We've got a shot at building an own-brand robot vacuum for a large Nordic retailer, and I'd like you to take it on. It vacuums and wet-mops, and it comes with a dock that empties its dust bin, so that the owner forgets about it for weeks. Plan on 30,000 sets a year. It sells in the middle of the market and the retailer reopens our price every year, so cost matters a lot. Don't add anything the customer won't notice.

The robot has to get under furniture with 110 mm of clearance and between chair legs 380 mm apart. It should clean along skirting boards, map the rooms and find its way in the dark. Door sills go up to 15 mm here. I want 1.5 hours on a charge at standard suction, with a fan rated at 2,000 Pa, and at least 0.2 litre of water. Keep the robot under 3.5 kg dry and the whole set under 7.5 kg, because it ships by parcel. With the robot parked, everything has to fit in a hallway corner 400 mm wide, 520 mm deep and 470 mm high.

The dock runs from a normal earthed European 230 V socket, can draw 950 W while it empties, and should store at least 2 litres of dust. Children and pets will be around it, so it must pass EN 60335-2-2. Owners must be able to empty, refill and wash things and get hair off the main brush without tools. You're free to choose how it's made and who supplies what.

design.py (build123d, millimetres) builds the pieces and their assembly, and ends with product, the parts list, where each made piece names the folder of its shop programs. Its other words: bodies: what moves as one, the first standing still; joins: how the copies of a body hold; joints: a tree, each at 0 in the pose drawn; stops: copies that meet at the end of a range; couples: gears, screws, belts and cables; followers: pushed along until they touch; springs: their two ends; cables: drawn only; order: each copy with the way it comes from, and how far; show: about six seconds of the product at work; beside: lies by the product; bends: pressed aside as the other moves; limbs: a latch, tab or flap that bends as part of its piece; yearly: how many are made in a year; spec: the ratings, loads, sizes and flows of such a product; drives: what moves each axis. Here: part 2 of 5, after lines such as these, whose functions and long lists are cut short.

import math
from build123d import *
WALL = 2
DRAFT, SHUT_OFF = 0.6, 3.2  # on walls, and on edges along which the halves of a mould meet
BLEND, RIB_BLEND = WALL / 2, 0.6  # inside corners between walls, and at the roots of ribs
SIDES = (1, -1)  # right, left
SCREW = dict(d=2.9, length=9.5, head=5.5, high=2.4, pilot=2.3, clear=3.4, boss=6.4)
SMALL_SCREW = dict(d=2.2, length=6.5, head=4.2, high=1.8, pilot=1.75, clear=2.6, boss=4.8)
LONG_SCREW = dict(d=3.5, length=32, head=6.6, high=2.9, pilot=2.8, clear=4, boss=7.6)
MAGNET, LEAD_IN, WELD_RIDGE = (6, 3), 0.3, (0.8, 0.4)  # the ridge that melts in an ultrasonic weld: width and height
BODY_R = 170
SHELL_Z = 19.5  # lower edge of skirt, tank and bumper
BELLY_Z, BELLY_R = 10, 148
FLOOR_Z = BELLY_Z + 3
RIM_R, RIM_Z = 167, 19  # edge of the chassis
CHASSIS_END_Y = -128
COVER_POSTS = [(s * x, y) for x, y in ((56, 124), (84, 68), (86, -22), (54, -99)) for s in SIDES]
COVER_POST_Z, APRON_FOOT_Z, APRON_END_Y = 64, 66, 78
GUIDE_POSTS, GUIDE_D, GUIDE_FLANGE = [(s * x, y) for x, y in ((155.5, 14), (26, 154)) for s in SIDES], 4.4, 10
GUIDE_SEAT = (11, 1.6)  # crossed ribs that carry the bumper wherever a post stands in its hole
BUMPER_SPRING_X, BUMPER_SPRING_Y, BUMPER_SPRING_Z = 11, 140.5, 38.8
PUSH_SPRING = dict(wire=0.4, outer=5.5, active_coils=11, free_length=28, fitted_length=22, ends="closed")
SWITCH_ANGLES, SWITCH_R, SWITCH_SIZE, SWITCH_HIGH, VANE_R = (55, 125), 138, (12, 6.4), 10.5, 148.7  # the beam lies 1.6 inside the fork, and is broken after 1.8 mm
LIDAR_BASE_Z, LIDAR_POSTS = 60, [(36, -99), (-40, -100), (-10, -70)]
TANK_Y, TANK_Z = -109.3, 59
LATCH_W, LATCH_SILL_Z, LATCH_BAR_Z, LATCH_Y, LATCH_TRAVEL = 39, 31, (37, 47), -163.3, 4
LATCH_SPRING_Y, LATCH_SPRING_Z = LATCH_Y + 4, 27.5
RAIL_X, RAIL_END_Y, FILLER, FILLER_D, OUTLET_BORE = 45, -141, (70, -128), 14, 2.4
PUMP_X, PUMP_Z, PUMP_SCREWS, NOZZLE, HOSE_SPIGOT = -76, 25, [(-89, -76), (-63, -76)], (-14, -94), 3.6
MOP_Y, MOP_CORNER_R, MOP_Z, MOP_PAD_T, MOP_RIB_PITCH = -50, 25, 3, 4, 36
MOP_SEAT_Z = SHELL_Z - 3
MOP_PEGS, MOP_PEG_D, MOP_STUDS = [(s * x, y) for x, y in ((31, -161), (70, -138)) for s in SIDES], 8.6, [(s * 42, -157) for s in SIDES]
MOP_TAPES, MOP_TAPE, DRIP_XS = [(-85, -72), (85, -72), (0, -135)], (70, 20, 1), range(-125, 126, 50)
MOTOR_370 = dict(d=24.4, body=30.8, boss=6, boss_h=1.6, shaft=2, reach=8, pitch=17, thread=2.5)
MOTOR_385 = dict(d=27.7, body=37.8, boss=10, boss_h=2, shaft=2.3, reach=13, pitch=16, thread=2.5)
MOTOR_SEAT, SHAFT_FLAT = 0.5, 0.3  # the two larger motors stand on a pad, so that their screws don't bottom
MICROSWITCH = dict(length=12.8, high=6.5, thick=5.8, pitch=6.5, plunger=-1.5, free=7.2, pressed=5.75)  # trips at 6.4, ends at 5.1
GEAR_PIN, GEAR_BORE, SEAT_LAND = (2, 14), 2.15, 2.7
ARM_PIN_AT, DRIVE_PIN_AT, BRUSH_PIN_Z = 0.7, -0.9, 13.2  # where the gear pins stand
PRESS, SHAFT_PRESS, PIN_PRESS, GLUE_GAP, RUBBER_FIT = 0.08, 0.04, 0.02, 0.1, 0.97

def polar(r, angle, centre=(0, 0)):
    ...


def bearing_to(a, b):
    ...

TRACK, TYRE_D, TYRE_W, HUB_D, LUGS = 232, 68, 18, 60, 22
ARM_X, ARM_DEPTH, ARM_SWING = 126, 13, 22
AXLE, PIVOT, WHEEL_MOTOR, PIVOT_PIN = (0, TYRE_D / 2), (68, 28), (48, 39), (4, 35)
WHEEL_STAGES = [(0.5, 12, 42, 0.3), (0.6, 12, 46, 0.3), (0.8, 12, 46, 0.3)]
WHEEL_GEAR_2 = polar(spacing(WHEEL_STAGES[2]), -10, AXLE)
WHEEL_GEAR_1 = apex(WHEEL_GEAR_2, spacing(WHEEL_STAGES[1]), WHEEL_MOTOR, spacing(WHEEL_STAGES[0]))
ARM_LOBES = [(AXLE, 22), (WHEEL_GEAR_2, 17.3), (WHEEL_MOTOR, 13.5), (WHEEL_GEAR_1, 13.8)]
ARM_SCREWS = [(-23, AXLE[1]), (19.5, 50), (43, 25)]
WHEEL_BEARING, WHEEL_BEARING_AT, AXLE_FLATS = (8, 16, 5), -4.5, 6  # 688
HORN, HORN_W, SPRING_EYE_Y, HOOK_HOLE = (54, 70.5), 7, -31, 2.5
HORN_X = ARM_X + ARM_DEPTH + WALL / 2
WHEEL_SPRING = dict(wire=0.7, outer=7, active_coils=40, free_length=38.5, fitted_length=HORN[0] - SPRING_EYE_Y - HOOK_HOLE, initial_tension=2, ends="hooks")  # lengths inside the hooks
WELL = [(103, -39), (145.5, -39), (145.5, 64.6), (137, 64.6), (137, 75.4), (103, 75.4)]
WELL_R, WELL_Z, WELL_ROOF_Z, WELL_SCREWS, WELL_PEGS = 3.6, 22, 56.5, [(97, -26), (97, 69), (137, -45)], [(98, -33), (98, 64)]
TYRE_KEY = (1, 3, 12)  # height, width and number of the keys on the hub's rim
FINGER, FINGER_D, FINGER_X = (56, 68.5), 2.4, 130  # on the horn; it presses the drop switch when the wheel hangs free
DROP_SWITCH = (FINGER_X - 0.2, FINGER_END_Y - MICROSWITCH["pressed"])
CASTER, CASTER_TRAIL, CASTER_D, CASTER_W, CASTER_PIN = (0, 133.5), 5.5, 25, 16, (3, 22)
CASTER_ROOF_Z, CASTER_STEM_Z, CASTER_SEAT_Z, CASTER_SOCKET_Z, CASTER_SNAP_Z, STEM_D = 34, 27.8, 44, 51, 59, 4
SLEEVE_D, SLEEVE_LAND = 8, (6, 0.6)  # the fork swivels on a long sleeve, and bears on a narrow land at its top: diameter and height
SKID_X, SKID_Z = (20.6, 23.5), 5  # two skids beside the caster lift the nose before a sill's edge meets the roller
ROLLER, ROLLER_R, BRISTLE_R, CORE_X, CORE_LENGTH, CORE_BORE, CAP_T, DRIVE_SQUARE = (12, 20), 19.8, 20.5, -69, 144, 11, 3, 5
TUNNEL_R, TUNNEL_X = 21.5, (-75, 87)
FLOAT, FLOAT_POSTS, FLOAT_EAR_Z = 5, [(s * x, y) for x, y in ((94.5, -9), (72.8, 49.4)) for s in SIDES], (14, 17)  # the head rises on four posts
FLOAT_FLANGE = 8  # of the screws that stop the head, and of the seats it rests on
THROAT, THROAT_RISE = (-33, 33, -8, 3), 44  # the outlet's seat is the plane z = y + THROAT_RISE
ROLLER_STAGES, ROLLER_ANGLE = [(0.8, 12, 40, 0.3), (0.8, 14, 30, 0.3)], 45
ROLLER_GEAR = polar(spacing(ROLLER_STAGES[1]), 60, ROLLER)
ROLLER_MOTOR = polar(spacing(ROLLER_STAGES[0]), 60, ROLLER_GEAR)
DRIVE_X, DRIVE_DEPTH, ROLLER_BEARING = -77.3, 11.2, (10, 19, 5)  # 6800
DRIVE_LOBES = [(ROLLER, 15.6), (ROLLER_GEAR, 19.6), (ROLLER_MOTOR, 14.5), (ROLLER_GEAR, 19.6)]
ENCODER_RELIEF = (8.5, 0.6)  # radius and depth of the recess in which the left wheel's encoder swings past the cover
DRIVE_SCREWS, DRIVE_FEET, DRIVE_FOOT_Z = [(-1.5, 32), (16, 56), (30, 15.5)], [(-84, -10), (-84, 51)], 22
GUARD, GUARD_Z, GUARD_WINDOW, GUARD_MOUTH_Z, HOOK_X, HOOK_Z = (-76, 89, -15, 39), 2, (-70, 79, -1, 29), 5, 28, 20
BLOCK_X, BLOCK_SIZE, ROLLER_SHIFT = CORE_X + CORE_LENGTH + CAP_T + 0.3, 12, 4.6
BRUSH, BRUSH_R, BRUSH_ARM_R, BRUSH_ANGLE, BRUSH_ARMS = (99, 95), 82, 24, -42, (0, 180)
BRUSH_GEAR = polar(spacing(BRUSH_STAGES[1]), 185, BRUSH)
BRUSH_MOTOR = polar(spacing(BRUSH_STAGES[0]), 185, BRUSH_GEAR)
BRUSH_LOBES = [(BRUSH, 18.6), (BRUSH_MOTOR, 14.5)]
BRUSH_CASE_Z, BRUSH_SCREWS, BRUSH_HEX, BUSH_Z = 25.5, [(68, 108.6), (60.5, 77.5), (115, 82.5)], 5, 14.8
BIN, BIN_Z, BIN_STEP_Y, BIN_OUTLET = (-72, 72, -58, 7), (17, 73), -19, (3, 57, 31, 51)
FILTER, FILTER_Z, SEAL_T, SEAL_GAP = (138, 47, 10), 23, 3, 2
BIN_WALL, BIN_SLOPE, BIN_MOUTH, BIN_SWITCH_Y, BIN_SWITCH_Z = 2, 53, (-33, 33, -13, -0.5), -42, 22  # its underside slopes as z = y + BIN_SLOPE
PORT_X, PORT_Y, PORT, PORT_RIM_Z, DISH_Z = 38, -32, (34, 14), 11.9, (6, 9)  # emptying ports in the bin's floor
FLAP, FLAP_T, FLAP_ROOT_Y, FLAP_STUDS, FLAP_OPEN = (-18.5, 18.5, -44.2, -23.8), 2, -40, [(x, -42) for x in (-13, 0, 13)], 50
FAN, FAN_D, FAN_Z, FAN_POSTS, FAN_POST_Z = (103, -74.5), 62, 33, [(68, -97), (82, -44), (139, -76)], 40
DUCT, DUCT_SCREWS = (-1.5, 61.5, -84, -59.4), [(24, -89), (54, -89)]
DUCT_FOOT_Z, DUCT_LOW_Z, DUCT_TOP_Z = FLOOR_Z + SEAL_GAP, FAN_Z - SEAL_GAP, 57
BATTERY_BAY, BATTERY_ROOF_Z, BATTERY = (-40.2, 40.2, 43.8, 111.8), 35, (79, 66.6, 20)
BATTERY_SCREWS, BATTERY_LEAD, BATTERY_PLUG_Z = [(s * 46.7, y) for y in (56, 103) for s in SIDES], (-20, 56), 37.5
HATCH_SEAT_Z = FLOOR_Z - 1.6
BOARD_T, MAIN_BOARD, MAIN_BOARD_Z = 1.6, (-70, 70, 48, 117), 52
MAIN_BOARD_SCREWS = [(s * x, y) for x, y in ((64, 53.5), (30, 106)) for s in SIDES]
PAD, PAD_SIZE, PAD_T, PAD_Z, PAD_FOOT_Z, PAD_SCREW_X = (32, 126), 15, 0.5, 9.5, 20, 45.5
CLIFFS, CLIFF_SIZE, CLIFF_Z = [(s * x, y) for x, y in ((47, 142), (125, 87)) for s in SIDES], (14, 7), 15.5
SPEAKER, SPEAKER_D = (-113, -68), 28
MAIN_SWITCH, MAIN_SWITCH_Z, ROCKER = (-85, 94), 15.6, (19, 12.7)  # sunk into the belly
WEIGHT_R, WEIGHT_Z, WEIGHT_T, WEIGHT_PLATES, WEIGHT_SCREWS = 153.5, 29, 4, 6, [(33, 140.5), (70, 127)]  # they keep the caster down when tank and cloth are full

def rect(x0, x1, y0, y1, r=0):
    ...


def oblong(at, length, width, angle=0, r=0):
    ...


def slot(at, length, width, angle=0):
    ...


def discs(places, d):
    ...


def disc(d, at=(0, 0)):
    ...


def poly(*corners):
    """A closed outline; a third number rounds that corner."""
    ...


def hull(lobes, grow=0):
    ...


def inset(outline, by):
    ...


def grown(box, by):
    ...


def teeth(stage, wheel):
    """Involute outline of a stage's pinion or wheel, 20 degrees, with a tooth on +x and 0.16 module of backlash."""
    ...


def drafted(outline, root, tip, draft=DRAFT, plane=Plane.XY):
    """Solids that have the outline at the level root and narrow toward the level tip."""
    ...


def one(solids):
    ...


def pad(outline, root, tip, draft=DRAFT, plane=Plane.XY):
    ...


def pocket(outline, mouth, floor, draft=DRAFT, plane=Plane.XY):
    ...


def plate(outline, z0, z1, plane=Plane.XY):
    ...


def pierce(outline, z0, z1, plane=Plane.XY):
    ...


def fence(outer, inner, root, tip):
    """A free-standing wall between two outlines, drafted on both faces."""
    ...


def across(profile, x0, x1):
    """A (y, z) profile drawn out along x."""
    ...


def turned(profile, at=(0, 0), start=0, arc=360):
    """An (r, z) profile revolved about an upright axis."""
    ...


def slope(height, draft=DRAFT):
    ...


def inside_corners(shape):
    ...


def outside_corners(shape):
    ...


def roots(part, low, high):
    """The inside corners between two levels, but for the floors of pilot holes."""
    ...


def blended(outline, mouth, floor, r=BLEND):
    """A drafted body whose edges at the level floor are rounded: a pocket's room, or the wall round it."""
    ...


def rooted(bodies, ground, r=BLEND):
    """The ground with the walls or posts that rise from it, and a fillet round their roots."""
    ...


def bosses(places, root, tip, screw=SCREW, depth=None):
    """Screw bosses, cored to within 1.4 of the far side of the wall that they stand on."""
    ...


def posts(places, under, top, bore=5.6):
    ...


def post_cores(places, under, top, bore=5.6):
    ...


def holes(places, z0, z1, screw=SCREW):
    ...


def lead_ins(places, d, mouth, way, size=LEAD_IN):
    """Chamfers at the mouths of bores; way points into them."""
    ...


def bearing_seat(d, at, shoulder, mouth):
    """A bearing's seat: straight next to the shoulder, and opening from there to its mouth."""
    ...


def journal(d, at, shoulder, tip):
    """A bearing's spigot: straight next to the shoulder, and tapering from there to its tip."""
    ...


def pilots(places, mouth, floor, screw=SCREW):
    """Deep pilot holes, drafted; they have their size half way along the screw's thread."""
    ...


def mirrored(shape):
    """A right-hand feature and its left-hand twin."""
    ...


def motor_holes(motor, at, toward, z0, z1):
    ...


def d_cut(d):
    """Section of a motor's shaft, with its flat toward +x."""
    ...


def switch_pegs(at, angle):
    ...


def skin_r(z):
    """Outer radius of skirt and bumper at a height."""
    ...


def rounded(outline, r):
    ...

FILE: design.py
def make_tank_latch():
    """Drawn with z rearward from its front face, and y up."""
    half, foot, seat = LATCH_W / 2 - 0.5, SHELL_Z + WALL + LATCH_TRAVEL, LATCH_SPRING_Z + PUSH_SPRING["fitted_length"]
    low, high = LATCH_BAR_Z
    proud = skin_r(high) + LATCH_Y - 0.3
    with BuildPart() as latch:
        blade = poly((-half - 3.8, foot, 2), (half + 3.8, foot, 2), (half + 3.8, TANK_Z - WALL), (-half - 3.8, TANK_Z - WALL))
        plate(blade + rect(-half, half, foot, TANK_Z - 0.2) + rect(-8, 8, foot, TANK_Z + 3.4), 0, WALL)
        plate(rect(-8, 8, TANK_Z - 1.2, TANK_Z + 3.4), 0, -2.2)  # head with its lead-in
        add(across(poly((TANK_Z + 3.5, 1.4), (TANK_Z + 3.5, -2.3), (TANK_Z, -2.3)), -9, 9), mode=Mode.SUBTRACT)
        add(across(poly((low, 1), (low + 0.1, proud), (high, proud), (high + 2.5, 1)), -half - 1, half + 1) & one(drafted(rect(-half, half, 0, 70), 1, 9)))
        pad(mirrored(rect(half - 3.7, half - 2.3, high, TANK_Z - 0.6)), 1, WALL + 1.2)  # ribs beside the thumb
        pocket(rect(1.8 - half, half - 1.8, low + 1.8, high - 1), 0, proud - 2.2)
        pad(rect(-4, 4, seat - 0.03, seat + 2), 0.5, -7.5)  # spring seat
    return latch.part


def mop_outline(grow=0):
    return rounded(disc(2 * (BODY_R - 0.5 + grow)) & rect(-200, 200, -200, MOP_Y + grow), MOP_CORNER_R + grow)


def make_mop_plate():
    top, block = MOP_Z + WALL, rect(-25, 25, -200, -152) & disc(2 * BODY_R - 3)
    ribs = [oblong((k * MOP_RIB_PITCH, -110), 260, 1.1, a) for k in range(-5, 6) for a in (40, -40)]
    lugs, sockets, drips = MOP_PEGS[:2], MOP_PEGS[2:], [(x, NOZZLE[1]) for x in DRIP_XS]
    gutter = slot((0, NOZZLE[1]), DRIP_XS[-1] - DRIP_XS[0] + 7, 7)
    with BuildPart() as holder:
        pad(mop_outline(), MOP_Z, top + 1.6)
        pierce(mop_outline(-1.8) - ribs, top, top + 2)
        pierce(mop_outline(-1.8), top + 0.8, top + 2)
        pad(block, top - 0.5, SHELL_Z - 0.3)  # tail block under the tank
        pocket(inset(block, 1.8), SHELL_Z, top)
        pad(discs(lugs, MOP_PEG_D + 0.2), top - 0.5, MOP_SEAT_Z)
        pad([oblong(at, MOP_PEG_D + 1.6, 1.2, a) for at in lugs for a in (0, 60, 120)], top - 0.5, MOP_SEAT_Z - 2)  # flutes
        pad(discs(MOP_STUDS, 6), top - 0.5, top + 3.5)
        pierce(discs(MOP_STUDS, 3), top + 3.5, top + 0.8)
        pad(discs(sockets, MOP_PEG_D + 3.4), top - 0.5, MOP_SEAT_Z + 2)  # sockets round the tank's pegs take the drag
        pocket(discs(sockets, MOP_PEG_D + 1), MOP_SEAT_Z + 2, MOP_SEAT_Z, 8)
        pocket([discs(lugs, MOP_PEG_D - 3.2), discs(sockets, MOP_PEG_D - 0.2)], MOP_Z, MOP_SEAT_Z - MAGNET[1] - 1.6)
        pierce(discs(MOP_PEGS, MAGNET[0] + GLUE_GAP), MOP_SEAT_Z, MOP_SEAT_Z - MAGNET[1])
        plate(inset(gutter, -1.2), top - 0.5, top + 2.6)  # the gutter under the nozzle fills to six level weirs, which wet the cloth over its width
        pierce(gutter - discs(drips, 3.2), top, top + 3)
        pierce(gutter, top + 0.8, top + 3)
        pierce(discs(drips, 1.6), MOP_Z, top + 1)
        pierce([oblong(at, MOP_TAPE[0] + 1, MOP_TAPE[1] + 1) for at in MOP_TAPES], MOP_Z, MOP_Z + MOP_TAPE[2] - 0.1)
    return holder.part


def make_mop_pad():
    with BuildPart() as cloth:
        plate(mop_outline(0.5), 0, MOP_PAD_T)
    return cloth.part


def make_mop_tape():
    with BuildPart() as tape:
        plate(oblong((0, 0), *MOP_TAPE[:2]), 0, MOP_TAPE[2] - 0.1)
    return tape.part


# ---------------------------------------------------------------- chassis

def well_outline(by=0):
    outline = poly(*[(x, y, BLEND if (x, y) == WELL[3] else WELL_R) for x, y in WELL])
    return inset(outline, by) if by else outline


def both(places):
    return [(s * x, y) for x, y in places for s in SIDES]


def tangential(at, length, width, grow=0):
    return oblong(at, length + 2 * grow, width + 2 * grow, bearing_to((0, 0), at) + 90)


BIN_SWITCH = (BIN[0] + slope(BIN_Z[1] - BIN_SWITCH_Z - MICROSWITCH["thick"] / 2) - MICROSWITCH["pressed"], BIN_SWITCH_Y)
MOTOR_NOTCH = (31.5, 61.5)
PUMP_FOOT_Z = PUMP_Z - 1


TALL_POSTS = [(LIDAR_POSTS, LIDAR_BASE_Z), (FAN_POSTS, FAN_POST_Z), (MAIN_BOARD_SCREWS[:2], MAIN_BOARD_Z)]
BATTERY_HATCH = (-51.9, 51.9, *BATTERY_BAY[2:])
PRY_NOTCH = (BATTERY_HATCH[1], sum(BATTERY_BAY[2:]) / 2)  # it also clears the battery cover's gate


def chassis_hollows():
    """What is open downward: the posts, the bays of battery, caster, side brush and main switch, the cliff sensors' windows and the passage of the tank's outlet."""
    under = BELLY_Z - 1
    return [*(core for places, top in TALL_POSTS for core in post_cores(places, BELLY_Z, top)),
            *drafted(discs(COVER_POSTS, 7.2), under, COVER_POST_Z - WALL),
            one([*drafted(rect(*BATTERY_HATCH), under, FLOOR_Z, 0), blended(rect(*grown(BATTERY_BAY, 0.2), 1.5), under, BATTERY_ROOF_Z),
                 *drafted(oblong(PRY_NOTCH, 2.4, 10, r=1), under, FLOOR_Z - 0.6)]),
            one([blended(disc(38.6, CASTER), under, CASTER_ROOF_Z), blended(disc(SLEEVE_D + 1, CASTER), CASTER_ROOF_Z, CASTER_SEAT_Z, RIB_BLEND)]),
            *drafted(disc(24, BRUSH), under, BELLY_Z + 1),
            blended(oblong(MAIN_SWITCH, ROCKER[0] + 5, ROCKER[1] + 5, r=1), under, MAIN_SWITCH_Z, RIB_BLEND),
            *drafted([tangential(at, *CLIFF_SIZE, -1) for at in CLIFFS], under, CLIFF_Z),
            *drafted(rect(PUMP_X - 5, PUMP_X + 5, TANK_Y - 1.2, TANK_Y + 5), under, PUMP_Z + 4, SHUT_OFF)]


def port_rim(x=0):
    """Inner outline of the rim round a port's flap."""
    return rect(x + FLAP[0] - 2, x + FLAP[1] + 2, FLAP[2] - 0.4, FLAP[3] + 1.2, 2)


def port_way(x=0):
    """The opening through which a port's flap swings down."""
    return rect(x + FLAP[0] - 1, x + FLAP[1] + 1, FLAP_ROOT_Y - 2, FLAP[3] + 0.4, 1.5)


DISH = (-PORT_X - FLAP[1] - 5.2, PORT_X + FLAP[1] + 5.2, FLAP[2] - 3.4, FLAP[3] + 4.2)


def dish_room():
    return blended(rect(*DISH, 3), FLOOR_Z + 1, DISH_Z[1], RIB_BLEND)


def caster_bore():
    """The stem's socket, which narrows to a bead at the top of its four fingers."""
    r, neck = STEM_D / 2 + 0.05, STEM_D / 2 - STEM_BEAD
    return turned(poly((0, CASTER_SEAT_Z), (r + 0.4, CASTER_SEAT_Z), (r, CASTER_SEAT_Z + 0.4), (r, CASTER_SNAP_Z - 1.4), (neck, CASTER_SNAP_Z - 0.6), (neck, CASTER_SNAP_Z - 0.35), (r, CASTER_SNAP_Z), (0, CASTER_SNAP_Z)), CASTER)


def caster_slots():
    return one(drafted([oblong(CASTER, 9, 1.9, a) for a in (45, 135)], CASTER_SNAP_Z, CASTER_SOCKET_Z, SHUT_OFF))


def make_chassis():
    root, roof, caster_roof = FLOOR_Z - 0.5, BATTERY_ROOF_Z + WALL, CASTER_ROOF_Z + WALL
    float_top = FLOAT_EAR_Z[1] + FLOAT
    switches, switch_z = lambda by: [oblong(polar(SWITCH_R + SWITCH_HIGH / 2, a), SWITCH_HIGH + 2 * by, SWITCH_SIZE[1] + 2 * by, a) for a in SWITCH_ANGLES], SHELL_Z + (WALL - SWITCH_SIZE[0]) / 2
    ground = turned(poly((0, 0), (RIM_R, 0), (RIM_R, RIM_Z), (BELLY_R, FLOOR_Z, 10), (0, FLOOR_Z)), start=-90)
    with BuildPart() as brush_case:
        add(ground & one(drafted(hull(BRUSH_LOBES, 2), 0, RIM_Z)))
        fence(hull(BRUSH_LOBES), hull(BRUSH_LOBES, -1.8), root, BRUSH_CASE_Z)
        fillet(inside_corners(brush_case.part), RIB_BLEND)
    with BuildPart() as chassis:
        add(ground)
        pad(rect(-125, 125, TANK_Y + 0.6, TANK_Y + 3.2), root, TANK_Z - 1)  # bulkhead
        pad(mirrored(rect(RAIL_X - 1, RAIL_X + 1, RAIL_END_Y - 8, TANK_Y + 1.5)), root, SHELL_Z - 0.1)  # the tank's rails
        fillet(inside_corners(chassis.part), BLEND)
        pad(mirrored(well_outline()), root, WELL_Z)
        fillet(inside_corners(chassis.part), BLEND)
        add([blended(rect(*grown(BATTERY_BAY, 2.3), 3.6), root, roof, BLEND + WALL), blended(disc(42.4, CASTER), root, caster_roof, BLEND + WALL)])
        pad(rect(*grown(BATTERY_HATCH, WALL)), root, FLOOR_Z + WALL)
        fillet(inside_corners(chassis.part), BLEND)

        pad(discs(COVER_POSTS, 10.6), root, COVER_POST_Z)
        for places, top in TALL_POSTS:
            posts(places, BELLY_Z, top)
        fillet(roots(chassis.part, FLOOR_Z, RIM_Z), RIB_BLEND)
        pad(oblong(MAIN_SWITCH, ROCKER[0] + 9, ROCKER[1] + 9, r=3), root, MAIN_SWITCH_Z + 1.5)
        pad(discs(GUIDE_POSTS, 7.6), root, SHELL_Z - 0.2)
        pad(disc(SPEAKER_D + 3.2, SPEAKER), root, FLOOR_Z + 2.5)
        for s in SIDES:  # the bin's rests and guides
            pad(rect(s * 65, s * 66.6, BIN[2] + 3, BIN_STEP_Y - 3), root, BIN_Z[0])
            pad([rect(s * (BIN[1] - 0.4), s * (BIN[1] + 3.5), y, y + 1.6) for y in (BIN[2] + 5, BIN_STEP_Y - 11)], root, 30)
        pad([rect(x, x + 1.6, BIN[2] - 3.5, BIN[2] + 0.2) for x in (-60, -20)], root, 30)
        pad(oblong(BIN_SWITCH, 3, 11), root, BIN_SWITCH_Z)
        bosses(both(WELL_SCREWS), FLOOR_Z, WELL_Z)
        bosses(PUMP_SCREWS, FLOOR_Z, PUMP_FOOT_Z)
        bosses(DUCT_SCREWS, FLOOR_Z, DUCT_LOW_Z - WALL)
        fillet(roots(chassis.part, FLOOR_Z, RIM_Z), RIB_BLEND)

        add(rooted(drafted(disc(STEM_D + 4.6, CASTER), CASTER_SEAT_Z + WALL, CASTER_SOCKET_Z), blended(disc(SLEEVE_D + 1 + 2 * WALL, CASTER), caster_roof, CASTER_SEAT_Z + WALL), RIB_BLEND))
        bosses(MAIN_BOARD_SCREWS[2:], roof, MAIN_BOARD_Z)
        fillet(roots(chassis.part, caster_roof, roof), RIB_BLEND)
        pad(disc(STEM_D + 2.7, CASTER), CASTER_SOCKET_Z, CASTER_SNAP_Z)
        add(caster_slots(), mode=Mode.SUBTRACT)
        for x in (s * BUMPER_SPRING_X for s in SIDES):  # seats and troughs of the bumper's springs
            pad([rect(x - 4.5, x + 4.5, BUMPER_SPRING_Y - WALL, BUMPER_SPRING_Y + 0.05)] + [rect(x + k * 3.1, x + k * 4.5, BUMPER_SPRING_Y, 147) for k in SIDES], caster_roof - WALL, BUMPER_SPRING_Z + 3.2)
        add(brush_case.part)
        pad(disc(14.4, BRUSH), root, BUSH_Z)
        pad(disc(5.2, BRUSH_GEAR), root, 16.4)
        fence(disc(5.6, BRUSH_MOTOR), disc(2.8, BRUSH_MOTOR), root, 21)  # keeps the pinion on its shaft
        pad([tangential(at, *CLIFF_SIZE, 1.5) for at in CLIFFS], root, CLIFF_Z + 3)
        pad(switches(1.5), root, switch_z + 3)
        plate(discs(FLOAT_POSTS, FLOAT_FLANGE), root, FLOAT_EAR_Z[0])
        pad(discs(FLOAT_POSTS, GUIDE_D + 0.1), FLOAT_EAR_Z[0], float_top)
        pad([oblong(at, *GUIDE_SEAT, 45 * s) for at in GUIDE_POSTS for s in SIDES], root, SHELL_Z - 0.2)
        plate(discs(GUIDE_POSTS, GUIDE_D), SHELL_Z - 0.2, SHELL_Z + WALL + 0.3)
        pad(mirrored(rect(44, 45.6, BIN_STEP_Y + 0.1, BIN_STEP_Y + 1.9)), root, 24)  # the bin's front guides
        plate(switch_pegs(BIN_SWITCH, 90), BIN_SWITCH_Z, BIN_SWITCH_Z + 3)
        pad(discs(COVER_POSTS[::7], 9.4), COVER_POST_Z, COVER_POST_Z + 1.5)  # two collars centre the top cover
        pocket(discs(COVER_POSTS[::7], SCREW["boss"] + 1), COVER_POST_Z + 1.5, COVER_POST_Z, 15)
        pad(discs(both(WELL_PEGS), 3), root, WELL_Z + WALL)
        pad(discs(both(WELL_PEGS), 2.7), WELL_Z + WALL, WELL_Z + WALL + 1, 25)
        bosses(both(WEIGHT_SCREWS), FLOOR_Z, WEIGHT_Z, LONG_SCREW)
        pad(mirrored(rect(59.5, 69, 119.5, 121.1)), root, WEIGHT_Z)
        bosses(BRUSH_SCREWS, FLOOR_Z, BRUSH_CASE_Z, SMALL_SCREW)
        bosses([(s * PAD_SCREW_X, PAD[1]) for s in SIDES], FLOOR_Z, PAD_FOOT_Z, SMALL_SCREW)
        pad(discs(BATTERY_SCREWS, SCREW["boss"] + 0.2), FLOOR_Z, FLOOR_Z + 9.5)
        add(turned(poly((0, 0), (0, BELLY_Z), (BELLY_R, BELLY_Z), (RIM_R, RIM_Z - WALL), (RIM_R + 9, RIM_Z - WALL), (RIM_R + 9, 0)), start=-90), mode=Mode.SUBTRACT)
        pocket(rect(-150, 150, -200, CHASSIS_END_Y) - mirrored(rect(RAIL_X - 5, RAIL_X + 5, RAIL_END_Y, TANK_Y)), RIM_Z + 1, BELLY_Z - 1)
        pad(rect(*grown(DISH, 2.9), 6), BELLY_Z, DISH_Z[0], 20)  # the dock's seals bear on this dish
        fillet(roots(chassis.part, BELLY_Z, BELLY_Z), RIB_BLEND)
        skid = across(poly((119, BELLY_Z + 1), (126, SKID_Z), (140, SKID_Z), (154, 13.2), (146, BELLY_Z + 1)), 0, 99)
        add(mirrored(skid & one(drafted(rect(*SKID_X, 110, 160), 14, SKID_Z - 1))))  # they run between the caster's bay and the charging pads

        add([*chassis_hollows(), dish_room(), caster_bore()], mode=Mode.SUBTRACT)
        pierce(mirrored(port_way(PORT_X)), *DISH_Z)
        pierce(oblong(MAIN_SWITCH, ROCKER[0] - PRESS, ROCKER[1] - PRESS), MAIN_SWITCH_Z, MAIN_SWITCH_Z + 2)
        for places, top in TALL_POSTS:
            pilots(places, top, top - 9.6)
        holes(COVER_POSTS, COVER_POST_Z - 3, COVER_POST_Z)
        pocket(mirrored(well_outline(WALL)), WELL_Z, BELLY_Z - 1)
        pocket(mirrored(rect(WELL[0][0] - 1, WELL[0][0] + 3, *MOTOR_NOTCH)), WELL_Z + 1, 17)
        pierce([rect(*grown(GUARD, 0.7), 4.7), rect(TUNNEL_X[1] - 3, TUNNEL_X[1] + 7, ROLLER[0] - 7, ROLLER[0] + 7), rect(DRIVE_X - 16, TUNNEL_X[0] + 3, -3, 35.5)], BELLY_Z, FLOOR_Z)
        pilots(FLOAT_POSTS, float_top, FLOAT_EAR_Z[0], SMALL_SCREW)
        pierce(slot(BATTERY_LEAD, 14, 8), BATTERY_ROOF_Z, roof)
        pierce(discs(BATTERY_SCREWS, SCREW["pilot"]), FLOOR_Z, FLOOR_Z + 10)
        pierce([oblong((s * PAD[0], PAD[1]), PAD_SIZE + 1, PAD_SIZE + 1) for s in SIDES], BELLY_Z, FLOOR_Z)
        pierce([tangential(at, *CLIFF_SIZE, GLUE_GAP) for at in CLIFFS], CLIFF_Z, CLIFF_Z + 3)
        pierce(switches(GLUE_GAP), switch_z, switch_z + 3)
        pierce(discs(GUIDE_POSTS, SMALL_SCREW["pilot"]), SHELL_Z + 3, 14.7)
        pierce(disc(10 - PRESS, BRUSH), BELLY_Z, BUSH_Z)
        pierce(disc(GEAR_PIN[0] - PIN_PRESS, BRUSH_GEAR), 16.4, BRUSH_PIN_Z)
        lead_ins([BRUSH_GEAR], GEAR_PIN[0], 16.4, -1)
        pierce(disc(SPEAKER_D + 3 * GLUE_GAP, SPEAKER), FLOOR_Z + 1, FLOOR_Z + 3)
        pierce(disc(SPEAKER_D - 4, SPEAKER), FLOOR_Z, FLOOR_Z + 3)
        pierce(discs([SPEAKER] + [polar(r, 360 * k / n, SPEAKER) for r, n in ((5, 6), (10, 12)) for k in range(n)], 3), BELLY_Z, FLOOR_Z)
        pad(disc(HOSE_SPIGOT, NOZZLE), FLOOR_Z, FLOOR_Z + 6)  # drip nozzle with its hose spigot
        pierce(disc(7, NOZZLE) - disc(HOSE_SPIGOT, NOZZLE), BELLY_Z, BELLY_Z + 0.8)
        pierce(disc(1.4, NOZZLE), 7, FLOOR_Z + 7)
    return chassis.part


def make_counterweight():
    """One plate of a stack; turned over, it serves on the left."""
    post_x, post_y = COVER_POSTS[0]
    rear = MAIN_BOARD[3] + 1.5
    with BuildSketch() as outline:
        add(disc(2 * WEIGHT_R) & poly((23, rear), (82, rear), (82, 103), (160, 103), (160, 160), (23, 160)))
        add(rect(post_x - 5.8, post_x + 5.8, rear - 9, post_y + 5.8), mode=Mode.SUBTRACT)
        fillet(outline.vertices(), 2)
    with BuildPart() as weight:
        plate(outline.sketch, 0, WEIGHT_T)
        holes(WEIGHT_SCREWS, 0, WEIGHT_T, LONG_SCREW)
    return weight.part


def make_battery_cover():
    with BuildPart() as cover:
        plate(rect(*grown(BATTERY_HATCH, -0.3), 1), BELLY_Z, FLOOR_Z)
        holes(BATTERY_SCREWS, BELLY_Z, FLOOR_Z)
        pierce(discs(BATTERY_SCREWS, SCREW["head"] + 0.7), BELLY_Z, HATCH_SEAT_Z)
    return cover.part


def gasket(outer, inner, thickness):
    with BuildPart() as seal:
        plate(outer - inner if inner else outer, 0, thickness)
    return seal.part


def lip_seal(opening, foot, flare, high, thick):
    """A rubber lip that flares from a glued foot round an opening; suction inside presses it on."""
    base = 1.2
    lean = math.degrees(math.atan(flare / (high - base)))
    with BuildPart() as seal:
        plate(inset(opening, -foot), 0, base)
        pad(inset(opening, -foot - flare), high, base, lean)
        pocket(inset(opening, thick - foot - flare), high, base, lean)
        pierce(opening, 0, base)
    return seal.part


def make_battery_pad():
    return gasket(oblong((0, 0), 60, 30), None, SEAL_T)


def strip_section(points, radius, thickness):
    """Section of a strip that lies left of a line of points, with that inside radius at its bends."""
    ways = [bearing_to(a, b) for a, b in zip(points, points[1:])]
    turns = [0] + [(b - a + 180) % 360 - 180 for a, b in zip(ways, ways[1:])] + [0]
    far = [polar(thickness / math.cos(math.radians(t / 2)), w + t / 2 + 90, p) for p, w, t in zip(points, ways[:1] + ways, turns)]
    side = lambda line, k: [(*p, radius + thickness * (t * k > 0)) if t else p for p, t in zip(line, turns)]
    return poly(*side(points, 1), *side(far, -1)[::-1])


PAD_LINE = [(-PAD_SIZE / 2, PAD_Z), (PAD_SIZE / 2, PAD_Z), (PAD_SIZE / 2, PAD_FOOT_Z), (PAD_SCREW_X - PAD[0] + 4.5, PAD_FOOT_Z)]


def make_charging_pad():
    """Drawn along y, from the pad to its foot."""
    with BuildPart() as contact:
        add(across(strip_section(PAD_LINE, PAD_T, PAD_T), -PAD_SIZE / 2, PAD_SIZE / 2))
        holes([(0, PAD_SCREW_X - PAD[0])], PAD_FOOT_Z - 1, PAD_FOOT_Z + 1, SMALL_SCREW)
    return contact.part


# ---------------------------------------------------------------- gears

def root_r(stage):
    return stage[0] * (stage[2] / 2 - stage[3] - 1.25)


def gear_wheel(stage, z0, z1, hub):
    """A toothed rim on a 1.6 web."""
    plate(teeth(stage, True), z0, z1)
    ring, middle = disc(2 * root_r(stage) - 5 * stage[0]) - disc(hub), (z0 + z1) / 2
    pierce(ring, z0, middle - 0.8)
    pierce(ring, z1, middle + 0.8)


def pinion(stage, motor, length):
    with BuildPart() as gear:
        plate(teeth(stage, False), 0, length)
        pierce(d_cut(motor["shaft"] - SHAFT_PRESS), 0, length)
        for mouth, way in ((0, 1), (length, -1)):
            lead_ins([(0, 0)], motor["shaft"] - SHAFT_PRESS, mouth, way)
    return gear.part


def compound_gear(first, wheel, second, small):
    """The wheel of one stage and the pinion of the next, each between two levels."""
    with BuildPart() as gear:
        gear_wheel(first, *wheel, second[0] * (second[1] + 3.6))
        plate(teeth(second, False), *small)
        pierce(disc(GEAR_BORE), min(wheel + small), max(wheel + small))
        for mouth, way in ((min(wheel + small), 1), (max(wheel + small), -1)):
            lead_ins([(0, 0)], GEAR_BORE, mouth, way)
    return gear.part


def pin_caps(places, face, foot, wall=0.8):
    """A cover's blind bosses, which shut in the gear pins that stand on the level foot."""
    end = foot + GEAR_PIN[1] + 0.1
    plate(discs(places, GEAR_PIN[0] + 2 * wall + 0.2), face, end + wall)
    pierce(discs(places, GEAR_PIN[0] + 0.05), face, end)
    lead_ins(places, GEAR_PIN[0] + 0.05, face, 1)


def gear_angles(stages, centres, output=0):
    """How each shaft of a train stands, from the motor to the output, so that its teeth mesh."""
    angles = [output]
    for (_, small, large, _), at, to in zip(stages[::-1], centres[::-1], centres[-2::-1]):
        line = bearing_to(at, to)
        angles.insert(0, line + 180 + 180 / small - (angles[0] - line) * large / small)
    return angles


def ratio(stages):
    return math.prod(large / small for _, small, large, _ in stages)


# ---------------------------------------------------------------- wheel modules
# Case, cover, gears and wheel are drawn with x forward, y up and z outward from the arm's inner face.

def flats(d, across_flats):
    return disc(d) & oblong((0, 0), d + 1, across_flats)


def make_wheel_pinion():
    return pinion(WHEEL_STAGES[0], MOTOR_370, 5.4)


def make_wheel_first_gear():
    return compound_gear(WHEEL_STAGES[0], (2.6, 7.6), WHEEL_STAGES[1], (7.6, 12.5))


def make_wheel_second_gear():
    return compound_gear(WHEEL_STAGES[1], (8.5, 12.5), WHEEL_STAGES[2], (2.6, 8.5))


HUB_WEB = -12


def make_wheel_output_gear():
    bore, _, wide = WHEEL_BEARING
    with BuildPart() as gear:
        gear_wheel(WHEEL_STAGES[2], 2.6, 8, 9.6)
        pad(disc(9.6), 2.6, WHEEL_BEARING_AT + wide, 2)
        journal(bore + PRESS / 2, (0, 0), WHEEL_BEARING_AT + wide, WHEEL_BEARING_AT)
        pad(flats(bore - 0.15, AXLE_FLATS), WHEEL_BEARING_AT, HUB_WEB + 0.2)
        pad(disc(6.1), 8, ARM_DEPTH + 1.6)
        pocket(disc(3.6), ARM_DEPTH + 1.6, -1)
        pilots([(0, 0)], HUB_WEB, HUB_WEB + 9)
    return gear.part

def make_wheel_hub():
    near = TRACK / 2 + TYRE_W / 2 - ARM_X
    far, middle = near - TYRE_W, near - TYRE_W / 2
    r, lean = HUB_D / 2, 0.3
    with BuildPart() as hub:
        add(turned(poly((0, HUB_WEB - WALL), (r - 2.2, HUB_WEB - WALL, BLEND), (r - 2, far), (r - lean, far), (r, middle), (r - lean, near), (r - 1.9, near),
                        (r - 2.2, HUB_WEB, BLEND), (0, HUB_WEB))))
        pad([oblong((0, 0), HUB_D - 3, 1.4, a) for a in (0, 60, 120)], HUB_WEB, HUB_WEB + 4.5)
        pad(disc(12), HUB_WEB, WHEEL_BEARING_AT - 1)
        fillet(roots(hub.part, HUB_WEB, HUB_WEB + 3), RIB_BLEND)
        high, wide, count = TYRE_KEY  # the tyre is moulded round these keys
        for way in SIDES:
            pad([oblong(polar(r, 360 * k / count), 2 * high, 8, 360 * k / count) for k in range(count)], middle, middle + way * wide / 2, 2)
        plate(disc(10.4), WHEEL_BEARING_AT - 1, WHEEL_BEARING_AT)
        pocket(flats(WHEEL_BEARING[0] - 0.1, AXLE_FLATS + 0.05), WHEEL_BEARING_AT, HUB_WEB)
        holes([(0, 0)], HUB_WEB - WALL, HUB_WEB)
    return hub.part


def hub_in_tyre():
    return make_wheel_hub().moved(Location((0, 0, ARM_X - TRACK / 2)))


def make_tyre():
    """Moulded over its hub, so that it has its size when it is fitted."""
    r, half, lean, base = HUB_D / 2 - 1, TYRE_W / 2, slope(TYRE_W / 2), TYRE_D / 2 - 1.6
    with BuildPart() as tyre:
        add(turned(poly((r, -half), (base - lean, -half), (base, 0), (base - lean, half), (r, half))))
        for way in SIDES:  # two staggered rows of lugs
            lug = turned(poly((base - 1, 0), (TYRE_D / 2, 0), (TYRE_D / 2 - lean, way * half), (base - 1, way * half))) & one(drafted(rect(-2.8, 2.8, -40, 0), 0, way * (half + 1)))
            add([lug.rotate(Axis.Z, (k + (way > 0) / 2) * 360 / LUGS) for k in range(LUGS)])
        add(hub_in_tyre(), mode=Mode.SUBTRACT)
    return tyre.part


ARM_PINS = [WHEEL_GEAR_1, WHEEL_GEAR_2]
PIVOT_BORE = PIVOT_PIN[0] + 0.1
PIVOT_ENDS = (WELL[0][0] + WALL + 0.4 - ARM_X, WELL[3][0] - WALL - 0.4 - ARM_X)


def make_right_gear_case():
    _, seat, wide = WHEEL_BEARING
    knuckle = hull([(WHEEL_MOTOR, 9), (PIVOT, 4.6)])
    with BuildPart() as case:
        pad(hull(ARM_LOBES), 0, ARM_DEPTH)
        pad(knuckle, 0, WALL)
        pad(oblong(polar(9, bearing_to(PIVOT, WHEEL_MOTOR), PIVOT), 12, 1.8, bearing_to(PIVOT, WHEEL_MOTOR)) - hull(ARM_LOBES, -1), WALL, PIVOT_ENDS[1] - 1)
        for end in PIVOT_ENDS:
            pad(disc(8.4, PIVOT), 0, end)
        add(blended(hull(ARM_LOBES, -WALL), ARM_DEPTH, WALL, RIB_BLEND), mode=Mode.SUBTRACT)
        pad(discs(ARM_SCREWS, SMALL_SCREW["boss"] + 0.4), 0, ARM_DEPTH)
        pad(disc(seat + 4, AXLE), 0, WHEEL_BEARING_AT)
        fillet(roots(case.part, 0, 0).sort_by(SortBy.LENGTH)[-1], BLEND)
        bearing_seat(seat - PRESS, AXLE, WHEEL_BEARING_AT + wide, WHEEL_BEARING_AT)
        pocket(disc(seat - 2.4, AXLE), WALL, 0, 3)
        plate(discs(ARM_PINS, 4.6), WALL, 2.45)
        pierce(discs(ARM_PINS, GEAR_PIN[0] - PIN_PRESS), ARM_PIN_AT, 3)
        lead_ins(ARM_PINS, GEAR_PIN[0], 2.45, -1)
        plate(disc(MOTOR_370["d"], WHEEL_MOTOR), -MOTOR_SEAT, 0)
        motor_holes(MOTOR_370, WHEEL_MOTOR, WHEEL_GEAR_1, -MOTOR_SEAT, WALL)
        pierce(disc(PIVOT_BORE, PIVOT), *PIVOT_ENDS)
        lead_ins([PIVOT], PIVOT_BORE, PIVOT_ENDS[0], 1, 2 * LEAD_IN)
        pilots(ARM_SCREWS, ARM_DEPTH, 1.4, SMALL_SCREW)
    return case.part


def make_right_gear_cover():
    half, top = HORN_W / 2, ARM_DEPTH + WALL
    horn = poly((HORN[0] - 19, 50), (HORN[0] + half, 43), (HORN[0] + half, HORN[1]), (HORN[0] - half, HORN[1]), (HORN[0] - half, 59, 8)) + disc(HORN_W, HORN)
    with BuildPart() as cover:
        plate([hull(ARM_LOBES, -0.14), discs(ARM_SCREWS, SMALL_SCREW["boss"] + 0.1), horn], ARM_DEPTH, top)
        plate(hull(ARM_LOBES, -WALL - 0.1) - hull(ARM_LOBES, -WALL - 1.1) - discs(ARM_SCREWS, SMALL_SCREW["boss"] + 0.6), ARM_DEPTH - 0.4, ARM_DEPTH)  # lap that keeps the dust out
        pin_caps(ARM_PINS, ARM_DEPTH - 0.35, ARM_PIN_AT)
        pad(disc(3, WHEEL_MOTOR), ARM_DEPTH, 8.4)  # keeps the pinion on its shaft
        pad(disc(FINGER_D + 0.15, FINGER), ARM_DEPTH, FINGER_X - ARM_X)
        pierce([disc(6.25, AXLE), disc(HOOK_HOLE, HORN)], ARM_DEPTH - 1, top)
        lead_ins([AXLE], 6.25, ARM_DEPTH, 1)
        holes(ARM_SCREWS, ARM_DEPTH, top, SMALL_SCREW)
    return cover.part


ARM_TOP_Z = AXLE[1] + ARM_LOBES[0][1]
HORN_SLOT_Y = 36.8


def motor_notch():
    return one(drafted(rect(WELL[0][0] - 2, WELL[0][0] + 5, MOTOR_NOTCH[0] - 1.5, MOTOR_NOTCH[1] + 0.5), WELL_Z, 53, SHUT_OFF))


def wheel_box(by):
    """The wheel's housing with the arch over its tyre, or the room within a wall of that thickness."""
    r, cheek = BLEND + WALL - by, TRACK / 2 + TYRE_W / 2 + 1.4 + WALL - by
    arch = disc(TYRE_D + 8 - 2 * by, AXLE) & rect(-50, 50, WELL_ROOF_Z - 3, 80)
    dome = across(arch, 90, 140) & one(drafted(rect(WELL[0][0] + by, cheek + slope(WELL_ROOF_Z - WELL_Z), -50, 50), WELL_Z, 80))
    dome = dome.fillet(r, dome.edges().filter_by(GeomType.LINE, reverse=True).sort_by(Axis.X)[-1:])
    box = rooted([dome], one(drafted(well_outline(by), WELL_Z, WELL_ROOF_Z + WALL - by)))
    return box.fillet(r, outside_corners(box).filter_by(lambda edge: edge.center().Z > WELL_Z + 1))


def make_right_wheel_housing():
    """Drawn in place on the robot."""
    top, slot_end = WELL_ROOF_Z + WALL, HORN[0] + HORN_W / 2 + 0.3
    eye = hull([((SPRING_EYE_Y, HORN[1]), HORN_W / 2), ((SPRING_EYE_Y, top - 4), 6)]) & rect(-50, 0, top - 0.5, 80)
    with BuildPart() as housing:
        add(wheel_box(0))
        ears = [hull([(at, 4.2), (to, 4.2)]) for at, to in zip(WELL_SCREWS, ((105, -26), (105, 67.5), (137, -37)))]
        ears += [hull([((x, y), 3.2), ((WELL[0][0] + 1, y + 2), 3.2)]) for x, y in WELL_PEGS]
        flange = rooted(drafted(well_outline(), WELL_Z, WELL_Z + 9), one(drafted(rect(80, 160, -60, 90), WELL_Z, WELL_Z + WALL)))
        add([flange & ear for ear in drafted(ears, WELL_Z, WELL_Z + 5)])
        pierce([disc(2.9, WELL_PEGS[0]), slot(WELL_PEGS[1], 3.5, 2.9, 90)], WELL_Z, WELL_Z + WALL)  # two pegs of the chassis align the wheel
        add([wheel_box(WALL), motor_notch()], mode=Mode.SUBTRACT)
        plate(rect(ARM_X + 3, ARM_X + 5, -6, 6), ARM_TOP_Z - slope(3), WELL_ROOF_Z)  # upper stop
        pierce([rect(HORN_X - 1.6, HORN_X + 1.6, HORN_SLOT_Y, slot_end), rect(FINGER_X - 0.6, HORN_X, FINGER[0] - 1.8, slot_end)], WELL_ROOF_Z, top)  # its rear end is the lower stop
        add(across(eye - disc(HOOK_HOLE, (SPRING_EYE_Y, HORN[1])), HORN_X - 2, HORN_X + 2) & one(drafted(rect(HORN_X - 1.2, HORN_X + 1.2, -50, 0), top - 0.5, 80)))
        plate(switch_pegs(DROP_SWITCH, 0), top, top + 3)
        pierce(disc(PIVOT_PIN[0] - PIN_PRESS, PIVOT), 100, 140, Plane.YZ)
        holes(WELL_SCREWS, WELL_Z, WELL_Z + WALL)
    return housing.part


def other_hand(right, plane):
    with BuildPart() as left:
        add(mirror(right, plane, mode=Mode.PRIVATE))
    return left.part


def make_left_gear_case():
    return other_hand(make_right_gear_case(), Plane.XZ)


def make_left_gear_cover():
    return other_hand(make_right_gear_cover(), Plane.XZ)


def make_left_wheel_housing():
    return other_hand(make_right_wheel_housing(), Plane.YZ)


def coil(spring):
    with BuildPart() as tube:
        plate(disc(spring["outer"]) - disc(spring["outer"] - 2 * spring["wire"]), 0, spring["fitted_length"])
    return tube.part


def make_wheel_spring():
    return coil(WHEEL_SPRING)


def make_push_spring():
    return coil(PUSH_SPRING)


# ---------------------------------------------------------------- caster

CASTER_AXLE = (-CASTER_TRAIL, CASTER_D / 2)
STEM_BEAD, STEM_GROOVE, STEM_GROOVE_Z = 0.3, 3.2, (CASTER_SNAP_Z - 1.3, CASTER_SNAP_Z + 0.1)  # the stem snaps into the chassis, and the caster pulls out by hand for cleaning


def make_caster_fork():
    inner, outer, bore = CASTER_W / 2 + 0.55, CASTER_PIN[1] / 2 + 0.2, STEM_D + 0.12
    cheek = hull([(CASTER_AXLE, 3.8), ((0, CASTER_STEM_Z + 1), 9.5)]) & rect(-20, 20, 0, CASTER_STEM_Z + 0.5)
    with BuildPart() as fork:
        plate(disc(31), CASTER_STEM_Z, CASTER_STEM_Z + 2.5)
        pad(disc(SLEEVE_D), CASTER_STEM_Z + 2, CASTER_SEAT_Z - SLEEVE_LAND[1])
        fillet(inside_corners(fork.part), BLEND)
        pad(disc(SLEEVE_LAND[0]), CASTER_SEAT_Z - SLEEVE_LAND[1], CASTER_SEAT_Z)
        add(mirrored(across(cheek, 0, 20) & one(drafted(rect(inner - 0.15, outer + 0.15, -20, 20), CASTER_STEM_Z + 0.5, 0))))
        pierce(disc(CASTER_PIN[0] - PIN_PRESS, CASTER_AXLE), -20, 20, Plane.YZ)
        pocket(disc(bore + 2 * slope(CASTER_SEAT_Z - CASTER_STEM_Z)), CASTER_SEAT_Z, CASTER_STEM_Z)
        lead_ins([(0, 0)], bore, CASTER_STEM_Z, 1)
    return fork.part


def make_caster_roller():
    r, half, bore = CASTER_D / 2, CASTER_W / 2, CASTER_PIN[0] / 2 + 0.1
    upper = [(r - 2, half - 0.3), (r - 3.8, half - 0.3), (r - 4, 1), (3.6, 1), (3.5, half), (bore, half)]
    with BuildPart() as roller:
        add(turned(poly(*[(x, -z) for x, z in upper[::-1]], (r, -1.5), (r, 1.5), *upper)))
    return roller.part


STEM_HEAD, STEM_Z = (7, 1.5), (CASTER_STEM_Z - 0.3, CASTER_SNAP_Z + 3)


def make_caster_stem():
    r, (neck, end) = STEM_D / 2, STEM_Z
    with BuildPart() as stem:
        add(turned(poly((0, neck - STEM_HEAD[1]), (STEM_HEAD[0] / 2, neck - STEM_HEAD[1]), (STEM_HEAD[0] / 2, neck), (r, neck), (r, end - 0.6), (r - 0.4, end), (0, end))))
        pierce(disc(STEM_D + 1) - disc(STEM_GROOVE), *STEM_GROOVE_Z)
    return stem.part


# ---------------------------------------------------------------- roller
# The gearbox is drawn with x forward, y down and z to the left from its inner face.

def throat_seat(above=0):
    """The sloping plane of the roller housing's outlet, with its origin amid the throat."""
    y = (THROAT[2] + THROAT[3]) / 2
    return Plane((0, y, y + THROAT_RISE), x_dir=(1, 0, 0), z_dir=(0, -1, 1)).offset(above)


def under_slope(rise):
    return across(poly((-60, -60 + rise), (60, 60 + rise), (60, -60), (-60, -60)), -100, 100)


def vault(r, draft=DRAFT):
    return hull([(ROLLER, r), ((ROLLER[0], ROLLER[1] - 30), r + slope(30, draft))]) & rect(-50, 50, BELLY_Z, 60)


def roller_housing_openings():
    """The tunnel, the throat, and the notches for the gearbox's nose and for the idle end's block."""
    (x0, x1), (y, z), half = TUNNEL_X, ROLLER, BLOCK_SIZE / 2
    return [across(vault(TUNNEL_R), -99, 99) & one(drafted(rect(x0 + WALL, x1 - WALL, -50, 50), BELLY_Z, 60)),
            one(drafted(rect(*grown(THROAT, 0.2), 2), z, 60)) & under_slope(THROAT_RISE),
            across(vault(ROLLER_BEARING[1] / 2 + 1.95, SHUT_OFF), -99, 99) & one(drafted(rect(x0 - 1.5, x0 + 4.5, -50, 50), BELLY_Z, 35, SHUT_OFF)),
            *drafted(rect(x1 - 4, x1 + 1.2, y - half - 0.9, y + half + 0.9), BELLY_Z, z + half + 0.1, SHUT_OFF)]


HOOK_R = TUNNEL_R + WALL + 1.7  # the guard's hooks stand so far from the roller's axis


def make_roller_housing():
    y, (x0, x1), (low, high) = ROLLER[0], TUNNEL_X, FLOAT_EAR_Z
    half = TUNNEL_R + WALL + slope(ROLLER[1] - low)
    arms = [((math.copysign(68, x), -9) if at < y else (math.copysign(70, x), 34), (x, at)) for x, at in FLOAT_POSTS] + [(FLOAT_POSTS[3], DRIVE_FEET[1])]
    with BuildPart() as housing:
        add(across(vault(TUNNEL_R + WALL), -99, 99) & one(drafted(rect(x0, x1, -50, 50), low, 60)))
        pad(rect(x0, x1, y - half, y + half), low, BELLY_Z)
        add(one(drafted(rect(*grown(THROAT, 2.75), 4), low, 60)) & under_slope(THROAT_RISE))
        plate([hull([(a, 4.4), (b, 4.4)]) for a, b in arms], low, high)  # ears that ride on the posts, and carry the gearbox
        pad(discs(DRIVE_FEET, SCREW["boss"] + 0.1), high, DRIVE_FOOT_Z)
        pad([oblong((s * HOOK_X, y), 9, 2 * HOOK_R - 0.3) for s in SIDES], low, HOOK_Z)  # lugs for the guard's hooks
        add(roller_housing_openings(), mode=Mode.SUBTRACT)
        pierce(discs(FLOAT_POSTS, GUIDE_D + 0.7), low, high)
        pilots(DRIVE_FEET, DRIVE_FOOT_Z, low)
    return housing.part


THROAT_SEAL_H = round((BIN_SLOPE - THROAT_RISE) / math.sqrt(2) + 0.4, 1)


def make_throat_seal():
    """Its lip follows the bin's underside as the head rises."""
    x0, x1, y0, y1 = THROAT
    opening = rect(x0, x1, (y0 - y1) / math.sqrt(2), (y1 - y0) / math.sqrt(2), 2)
    return lip_seal(opening, 2.6, 3.8, THROAT_SEAL_H, 0.9)


def flipped(places):
    return [(y, -z) for y, z in places]


def drive_outline(grow=0):
    return hull([((y, -z), r) for (y, z), r in DRIVE_LOBES[::-1]], grow)


DRIVE_OUT, DRIVE_MIDDLE, DRIVE_MOTOR = flipped([ROLLER, ROLLER_GEAR, ROLLER_MOTOR])
DRIVE_NOSE = WALL - ROLLER_BEARING[2] - 1.2


def make_roller_gear_case():
    _, seat, wide = ROLLER_BEARING
    with BuildPart() as case:
        pad(drive_outline(), 0, DRIVE_DEPTH)
        for (x, y), wall_y in zip(DRIVE_FEET, (ROLLER[0], ROLLER_GEAR[0])):  # feet with open slots
            top, depth = -DRIVE_FOOT_Z - WALL, DRIVE_X - x
            pad(rect(y + math.copysign(4, y), wall_y, top - slope(depth), slope(depth) - DRIVE_FOOT_Z), 0, DRIVE_DEPTH)
            pierce(hull([((y, depth), SCREW["clear"] / 2), ((y, depth + 9), SCREW["clear"] / 2 + 0.1)]), DRIVE_FOOT_Z - 1, -top + 1, Plane.XZ)
        plate(rect(DRIVE_FEET[1][1] - 4, ROLLER_GEAR[0], -DRIVE_FOOT_Z - 14, -DRIVE_FOOT_Z - 1), 0, WALL)
        pad(disc(26, DRIVE_MOTOR), 0, -WALL - MOTOR_SEAT)
        pad(disc(seat + 3.6, DRIVE_OUT), 0, DRIVE_NOSE)
        pocket(drive_outline(-WALL), DRIVE_DEPTH, WALL)
        pad(discs(flipped(DRIVE_SCREWS), SMALL_SCREW["boss"] + 0.4), 0, DRIVE_DEPTH)
        pierce(disc(22.4, DRIVE_MOTOR), WALL, 0)
        motor_holes(MOTOR_385, DRIVE_MOTOR, DRIVE_MIDDLE, -WALL - MOTOR_SEAT, 0)
        bearing_seat(seat - PRESS, DRIVE_OUT, WALL - wide, WALL)
        pocket(disc(seat - 2.8, DRIVE_OUT), DRIVE_NOSE, 0, 3)
        plate(disc(4.6, DRIVE_MIDDLE), WALL, 2.3)
        plate(disc(4.6, DRIVE_MIDDLE), DRIVE_PIN_AT - 0.8, 0)
        pierce(disc(GEAR_PIN[0] - PIN_PRESS, DRIVE_MIDDLE), DRIVE_PIN_AT, 3)
        lead_ins([DRIVE_MIDDLE], GEAR_PIN[0], 2.3, -1)
        pilots(flipped(DRIVE_SCREWS), DRIVE_DEPTH, 1.4, SMALL_SCREW)
    return case.part


def make_roller_gear_cover():
    face, (relief_r, relief) = DRIVE_DEPTH + 1.8, ENCODER_RELIEF
    dropped = polar(math.dist(PIVOT, WHEEL_MOTOR), bearing_to(PIVOT, WHEEL_MOTOR) + ARM_SWING, PIVOT)
    with BuildPart() as cover:
        plate([drive_outline(-0.12), discs(flipped(DRIVE_SCREWS), SMALL_SCREW["boss"] + 0.1)], DRIVE_DEPTH, face)
        pocket(hull([(at, relief_r) for at in flipped([WHEEL_MOTOR, dropped])]), face, face - relief, SHUT_OFF)
        pin_caps([DRIVE_MIDDLE], DRIVE_DEPTH - 0.25, DRIVE_PIN_AT, wall=1)
        holes(flipped(DRIVE_SCREWS), DRIVE_DEPTH, DRIVE_DEPTH + 2, SMALL_SCREW)
    return cover.part


def make_roller_pinion():
    return pinion(ROLLER_STAGES[0], MOTOR_385, 4.6)


def make_roller_first_gear():
    return compound_gear(ROLLER_STAGES[0], (6.8, 10.8), ROLLER_STAGES[1], (2.45, 6.8))


def make_roller_output_gear():
    with BuildPart() as gear:
        gear_wheel(ROLLER_STAGES[1], 2.5, 6.4, 12)
        plate(disc(12), WALL, 2.5)
        journal(ROLLER_BEARING[0] + PRESS / 2, (0, 0), WALL, DRIVE_NOSE)
        pocket(oblong((0, 0), DRIVE_SQUARE + 0.25, DRIVE_SQUARE + 0.25), DRIVE_NOSE, 1)
        pocket(disc(8), 6.4, 3)
    return gear.part


CORE_FLAT, T_SLOT = 11, dict(neck=1.1, head=2.5, under=9.6, floor=7.4)


def tee(play=0):
    """Section of a slot in the core, or with play of the foot that slides into it, along +x."""
    half = [(T_SLOT["floor"] + play, T_SLOT["head"] - play), (T_SLOT["under"] - play, T_SLOT["head"] - play), (T_SLOT["under"] - play, T_SLOT["neck"] - play), (CORE_FLAT, T_SLOT["neck"] - play)]
    return half + [(x, -y) for x, y in half[::-1]]


def core_outline():
    corner = CORE_FLAT * math.tan(math.radians(22.5))
    quarter = [(CORE_FLAT, -corner), *tee()[4:], *tee()[:4], (CORE_FLAT, corner)]
    return [polar(math.hypot(*p), bearing_to((0, 0), p) + a) for a in range(0, 360, 90) for p in quarter]


def blade_outline(tip=0.4):
    foot = tee(0.1)
    return foot[:4] + [(ROLLER_R, tip), (ROLLER_R, -tip)] + foot[4:]


def make_roller_core():
    with BuildPart() as core:
        plate(poly(*core_outline()) - oblong((0, 0), CORE_BORE, CORE_BORE), 0, CORE_LENGTH)
    return core.part


def make_roller_blade():
    with BuildPart() as blade:
        plate(poly(*blade_outline()), 0, CORE_LENGTH - 0.4)
    return blade.part


def make_bristle_strip():
    with BuildPart() as strip:
        plate(poly(*tee(0.1)), 0, CORE_LENGTH - 0.4)
        plate([rect(CORE_FLAT, BRISTLE_R, 2.2 + 6 * k, 7 + 6 * k) for k in range(23)], -0.7, 0.7, Plane.XZ)
    return strip.part


def end_cap():
    plate(disc(26), -CAP_T, 0)
    pad(oblong((0, 0), CORE_BORE - 0.06, CORE_BORE - 0.06), 0, 8)


def make_drive_cap():
    with BuildPart() as cap:
        end_cap()
        pad(oblong((0, 0), DRIVE_SQUARE, DRIVE_SQUARE), -CAP_T, -CAP_T - 5.5)
        pocket(oblong((0, 0), CORE_BORE - 3.6, CORE_BORE - 3.6), 8, -1)
        pocket(disc(2), -1, -CAP_T - 4)
    return cap.part


def make_idle_cap():
    with BuildPart() as cap:
        end_cap()
        pierce(disc(CASTER_PIN[0] - PIN_PRESS), -CAP_T, 8)
    return cap.part


def make_roller_bearing_block():
    with BuildPart() as block:
        plate(disc(20), 0, WALL)
        pad(oblong((0, 0), BLOCK_SIZE, BLOCK_SIZE, r=BLEND + 1.4), WALL, 9.7)
        pocket(oblong((0, 0), BLOCK_SIZE - 2.8, BLOCK_SIZE - 2.8, r=BLEND) - disc(6), 9.7, WALL)
        fillet(inside_corners(block.part), RIB_BLEND)
        pierce(disc(CASTER_PIN[0] + 0.2), 0, 10)
    return block.part


def hook_wedge(x):
    """The taper that a hook of the guard shares with the window under its barb."""
    return one(drafted(rect(x - 3.8, x + 3.8, -50, 50), GUARD_Z - 0.6, 30, SHUT_OFF))


def hook_window(x, way, top):
    foot, lean = GUARD_Z - 0.6, slope(top - GUARD_Z + 0.6, SHUT_OFF)
    side = poly(*[(ROLLER[0] + way * (HOOK_R + u), v) for u, v in ((-2.15, foot), (0.25, foot), (0.1, top), (lean - 2.15, top))])
    return across(side, x - 5, x + 5) & hook_wedge(x)


def guard_rooms():
    """What is open upward in the guard: the roller's trough, and the notch for the gearbox's nose."""
    floor, (y, z), (x0, _, rear, _), mouth = GUARD_Z + WALL, ROLLER, GUARD, GUARD_WINDOW[3]
    trough = poly((rear, floor), (mouth - 4, floor), (mouth, GUARD_MOUTH_Z + 1.2), (y + TUNNEL_R, BELLY_Z), (rear, BELLY_Z))
    return [across(trough, -99, 99) & one(drafted(rect(*grown(GUARD, -1.8), 2.2), BELLY_Z, floor)), *drafted(rect(x0 - 1, x0 + 3, y - 8, y + 8), BELLY_Z, z - 11.7, SHUT_OFF)]
